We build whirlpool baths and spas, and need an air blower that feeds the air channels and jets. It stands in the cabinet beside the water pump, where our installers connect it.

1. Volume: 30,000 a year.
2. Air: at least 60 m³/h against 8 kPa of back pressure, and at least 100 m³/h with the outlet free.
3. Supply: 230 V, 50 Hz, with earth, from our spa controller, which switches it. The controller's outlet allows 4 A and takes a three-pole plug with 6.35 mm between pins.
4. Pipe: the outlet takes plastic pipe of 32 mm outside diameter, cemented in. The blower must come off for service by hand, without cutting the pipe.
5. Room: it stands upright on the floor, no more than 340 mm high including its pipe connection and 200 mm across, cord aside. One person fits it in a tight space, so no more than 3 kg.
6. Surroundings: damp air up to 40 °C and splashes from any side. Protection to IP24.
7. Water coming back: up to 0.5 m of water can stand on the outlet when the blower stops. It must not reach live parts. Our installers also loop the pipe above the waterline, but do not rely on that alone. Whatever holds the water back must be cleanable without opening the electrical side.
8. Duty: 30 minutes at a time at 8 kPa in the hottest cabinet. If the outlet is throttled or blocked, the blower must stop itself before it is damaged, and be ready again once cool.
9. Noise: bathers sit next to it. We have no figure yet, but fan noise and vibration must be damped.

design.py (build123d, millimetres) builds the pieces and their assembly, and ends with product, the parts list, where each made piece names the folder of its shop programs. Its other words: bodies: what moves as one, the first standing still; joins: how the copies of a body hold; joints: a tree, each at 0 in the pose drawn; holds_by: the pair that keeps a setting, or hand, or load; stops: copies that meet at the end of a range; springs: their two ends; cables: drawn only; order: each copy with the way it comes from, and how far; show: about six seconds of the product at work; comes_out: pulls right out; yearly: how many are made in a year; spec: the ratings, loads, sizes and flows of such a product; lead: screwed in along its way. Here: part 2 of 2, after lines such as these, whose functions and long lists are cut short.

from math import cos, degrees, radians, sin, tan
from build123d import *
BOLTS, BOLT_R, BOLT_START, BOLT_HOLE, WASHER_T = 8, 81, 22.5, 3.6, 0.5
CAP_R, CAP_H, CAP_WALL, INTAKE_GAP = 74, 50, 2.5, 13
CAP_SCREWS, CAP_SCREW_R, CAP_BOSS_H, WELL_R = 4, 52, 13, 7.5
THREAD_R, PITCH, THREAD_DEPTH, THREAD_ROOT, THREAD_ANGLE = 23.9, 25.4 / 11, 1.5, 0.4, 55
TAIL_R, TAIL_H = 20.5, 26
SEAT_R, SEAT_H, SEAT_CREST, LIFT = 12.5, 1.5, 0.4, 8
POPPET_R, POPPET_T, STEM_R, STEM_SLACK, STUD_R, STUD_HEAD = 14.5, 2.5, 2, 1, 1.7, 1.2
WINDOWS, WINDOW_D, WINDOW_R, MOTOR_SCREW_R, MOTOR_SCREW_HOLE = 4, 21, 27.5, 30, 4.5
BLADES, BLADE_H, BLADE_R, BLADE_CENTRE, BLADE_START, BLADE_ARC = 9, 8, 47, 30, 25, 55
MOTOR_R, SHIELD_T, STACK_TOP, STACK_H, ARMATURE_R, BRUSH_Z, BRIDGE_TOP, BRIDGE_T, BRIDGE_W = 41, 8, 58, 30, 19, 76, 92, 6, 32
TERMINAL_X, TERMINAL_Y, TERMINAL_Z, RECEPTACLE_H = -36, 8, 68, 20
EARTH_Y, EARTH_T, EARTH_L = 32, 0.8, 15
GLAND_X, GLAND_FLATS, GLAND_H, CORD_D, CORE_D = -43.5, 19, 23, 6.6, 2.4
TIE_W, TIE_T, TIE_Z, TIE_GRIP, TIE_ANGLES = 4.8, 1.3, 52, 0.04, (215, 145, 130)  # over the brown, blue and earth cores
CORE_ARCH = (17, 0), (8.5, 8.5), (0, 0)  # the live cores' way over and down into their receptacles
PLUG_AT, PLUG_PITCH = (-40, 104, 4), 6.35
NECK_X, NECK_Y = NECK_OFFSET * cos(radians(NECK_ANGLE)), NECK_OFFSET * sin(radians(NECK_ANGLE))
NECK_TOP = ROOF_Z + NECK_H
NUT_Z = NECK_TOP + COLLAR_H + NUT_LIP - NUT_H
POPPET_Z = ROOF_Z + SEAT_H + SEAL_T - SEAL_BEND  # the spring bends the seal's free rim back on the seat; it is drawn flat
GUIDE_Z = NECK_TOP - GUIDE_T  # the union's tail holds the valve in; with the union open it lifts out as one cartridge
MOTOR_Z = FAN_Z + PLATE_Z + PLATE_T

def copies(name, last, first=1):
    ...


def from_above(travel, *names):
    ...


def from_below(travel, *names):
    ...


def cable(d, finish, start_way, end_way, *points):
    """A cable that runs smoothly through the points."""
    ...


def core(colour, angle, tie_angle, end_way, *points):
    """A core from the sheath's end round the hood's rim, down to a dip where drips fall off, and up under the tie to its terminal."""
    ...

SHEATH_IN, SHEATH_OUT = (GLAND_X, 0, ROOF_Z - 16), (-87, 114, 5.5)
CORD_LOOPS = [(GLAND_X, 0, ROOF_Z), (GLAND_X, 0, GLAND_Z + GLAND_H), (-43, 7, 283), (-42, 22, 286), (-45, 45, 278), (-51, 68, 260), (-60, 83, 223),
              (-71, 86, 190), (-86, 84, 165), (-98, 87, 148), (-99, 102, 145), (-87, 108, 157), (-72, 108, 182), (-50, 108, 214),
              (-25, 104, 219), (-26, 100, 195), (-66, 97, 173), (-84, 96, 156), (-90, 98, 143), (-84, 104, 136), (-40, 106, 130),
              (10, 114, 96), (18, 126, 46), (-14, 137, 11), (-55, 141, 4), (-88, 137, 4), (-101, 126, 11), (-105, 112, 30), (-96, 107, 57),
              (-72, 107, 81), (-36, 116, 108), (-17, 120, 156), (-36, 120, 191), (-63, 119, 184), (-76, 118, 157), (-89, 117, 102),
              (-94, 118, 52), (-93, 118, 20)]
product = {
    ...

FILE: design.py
    "joints": [
        {"name": "fan", "type": "hinge", "on": "frame", "moves": "rotor", "at": [0, 0, MOTOR_Z], "axis": [0, 0, -1]},
        {"name": "valve", "type": "slide", "on": "frame", "moves": "poppet", "at": [NECK_X, NECK_Y, POPPET_Z], "axis": [0, 0, 1],
         "range": [0, LIFT], "holds_by": "load"},  # the air lifts it, the spring shuts it
        {"name": "union", "type": "screw", "on": "frame", "moves": "nut", "at": [NECK_X, NECK_Y, NUT_Z], "axis": [0, 0, 1],
         "pitch": PITCH, "range": [0, 1800], "comes_out": True, "holds_by": ["Union nut-1", "Union tail-1"]},
    ],

    "stops": [
        {"joint": "valve", "at": 0, "between": ["Valve seal-1", "Upper housing-1"]},
        {"joint": "valve", "at": LIFT, "between": ["Poppet-1", "Valve guide-1"]},
        {"joint": "union", "at": 0, "between": ["Union nut-1", "Union tail-1"]},
    ],
    "springs": [{"copy": "Valve spring-1", "from": ["frame", [NECK_X, NECK_Y, GUIDE_Z]], "to": ["poppet", [NECK_X, NECK_Y, POPPET_Z + POPPET_T]]}],
    "cables": [
        cable(CORD_D, "black rubber", (0, 0, 1), (1, -0.5, -0.9), SHEATH_IN, *CORD_LOOPS, SHEATH_OUT),
        core("brown", 190, TIE_ANGLES[0], (0, 0, -1),
             *[(TERMINAL_X, -TERMINAL_Y - y, MOTOR_Z + TERMINAL_Z + RECEPTACLE_H + z) for y, z in CORE_ARCH]),
        core("blue", 170, TIE_ANGLES[1], (0, 0, -1),
             *[(TERMINAL_X, TERMINAL_Y + y, MOTOR_Z + TERMINAL_Z + RECEPTACLE_H + z) for y, z in CORE_ARCH]),
        core("yellow", 155, TIE_ANGLES[2], (1, 0, 0), (-EARTH_L, EARTH_Y, MOTOR_Z + BRIDGE_TOP + 1.8)),  # green and yellow
        *[cable(CORE_D, f"{colour} plastic", (1, pole - 0.6, -0.5), (1, 0, 0), SHEATH_OUT, Vector(PLUG_AT) + (0, pole * PLUG_PITCH, 0))
          for pole, colour in enumerate(("yellow", "brown", "blue"), -1)],
    ],
    "order": [
        {"group": "impeller", "steps": [  # staked on a mandrel through bore and collar, so that the collar runs true
            {"put": ["Impeller disc-1"]}, from_below(10, *copies("Impeller blade", BLADES)), from_below(10, "Impeller shroud-1")]},
        {"group": "fan unit", "steps": [
            {"put": ["Motor-1", "Motor rotor-1"]}, from_below(60, "Cable tie-1"),  # loose until the cores lie under it
            from_below(45, "Fan plate-1"), from_below(40, "Diffuser-1"),
            from_below(45, *copies("Motor spring washer", WINDOWS)), from_below(45, *copies("Motor screw", WINDOWS)),
            from_below(30, "Spacer-1"), from_below(30, "@impeller"), from_below(25, "Shaft washer-1"), from_below(25, "Shaft nut-1"),
            from_below(45, "Fan shell-1")]},  # the rotor is balanced before the shell goes on
        {"put": ["Lower housing-1"]},
        from_above(100, "Fan mount-1"), from_above(100, "@fan unit"), from_above(20, "Motor mount-1"), from_above(70, "Housing O-ring-1"),
        {"group": "top", "steps": [
            {"put": ["Upper housing-1"]}, from_below(70, "Lining foam-1"),
            from_above(40, "Gland gasket-1"), from_above(40, "Cord gland-1"), from_below(110, "Gland nut-1")]},
        # The cord is led through the gland first, and its slack drawn back as the top closes;
        # before that the tie is drawn tight over the cores, so that they still turn up below their terminals
        from_above(45, *copies("Receptacle", 2), "Earth terminal-1"), from_above(30, "Earth spring washer-1"), from_above(30, "Earth screw-1"),
        from_above(30, "Motor hood-1"), from_above(80, "@top"),
        from_above(15, *copies("Flange washer", BOLTS)), from_above(15, *copies("Flange spring washer", BOLTS)),
        from_above(30, *copies("Flange screw", BOLTS)),
        from_below(15, *copies("Flange washer", 2 * BOLTS, BOLTS + 1)), from_below(15, *copies("Flange nut", BOLTS)),
        {"group": "cap", "steps": [{"put": ["Intake cap-1"]}, from_above(60, "Intake foam-1")]},
        from_below(50, "@cap"), from_below(35, *copies("Cap screw", CAP_SCREWS)),
        {"group": "valve", "steps": [
            {"put": ["Poppet-1"]}, from_below(10, "Valve seal-1"), from_above(35, "Valve spring-1"), from_above(25, "Valve guide-1")]},
        from_above(40, "@valve"),
        {"group": "tail", "steps": [{"put": ["Union tail-1"]}, from_below(10, "Union O-ring-1")]}, from_above(15, "@tail"),
        {**from_above(40, "Union nut-1"), "lead": PITCH, "at": [NECK_X, NECK_Y, NUT_Z]},
        {"put": ["Rating label-1", "Caution label-1", "Serial label-1", "Test label-1"], "from": [0, -1, 0], "travel": 30},
        from_above(20, "Plug-1"),
    ],
    "show": [
        {"move": {"union": 720}, "seconds": 0.8},
        {"move": {"union": 0}, "seconds": 1},
        {"move": {"fan": 720, "valve": LIFT}, "seconds": 1},
        {"move": {"fan": 3600}, "seconds": 2.4, "steady": True},
        {"move": {"fan": 4320, "valve": 0}, "seconds": 1},
    ],
    "spec": {
        "volts": 230, "watts": 700, "ip": 24, "rpm": 26000, "grams": 2400, "size": [None, None, 304],
        "use": "bathroom, pool, wet", "celsius": [0, 80],  # from a cabinet at 40 C the air leaves at 70 C at 8 kPa, and at 80 C at 11 kPa
        "flows": [{"of": "air", "bar": 0.15, "in": [0, -68, CAP_H - 3], "out": [NECK_X, NECK_Y, NECK_TOP + TAIL_H - 3],
                   "open": {"valve": LIFT}, "shut": {"valve": 0}}],
        "loads": [{"in": "Upper housing-1", "bar": 0.2}, {"joint": "fan", "newton_metres": 1.5}],  # the starting torque
    },
}
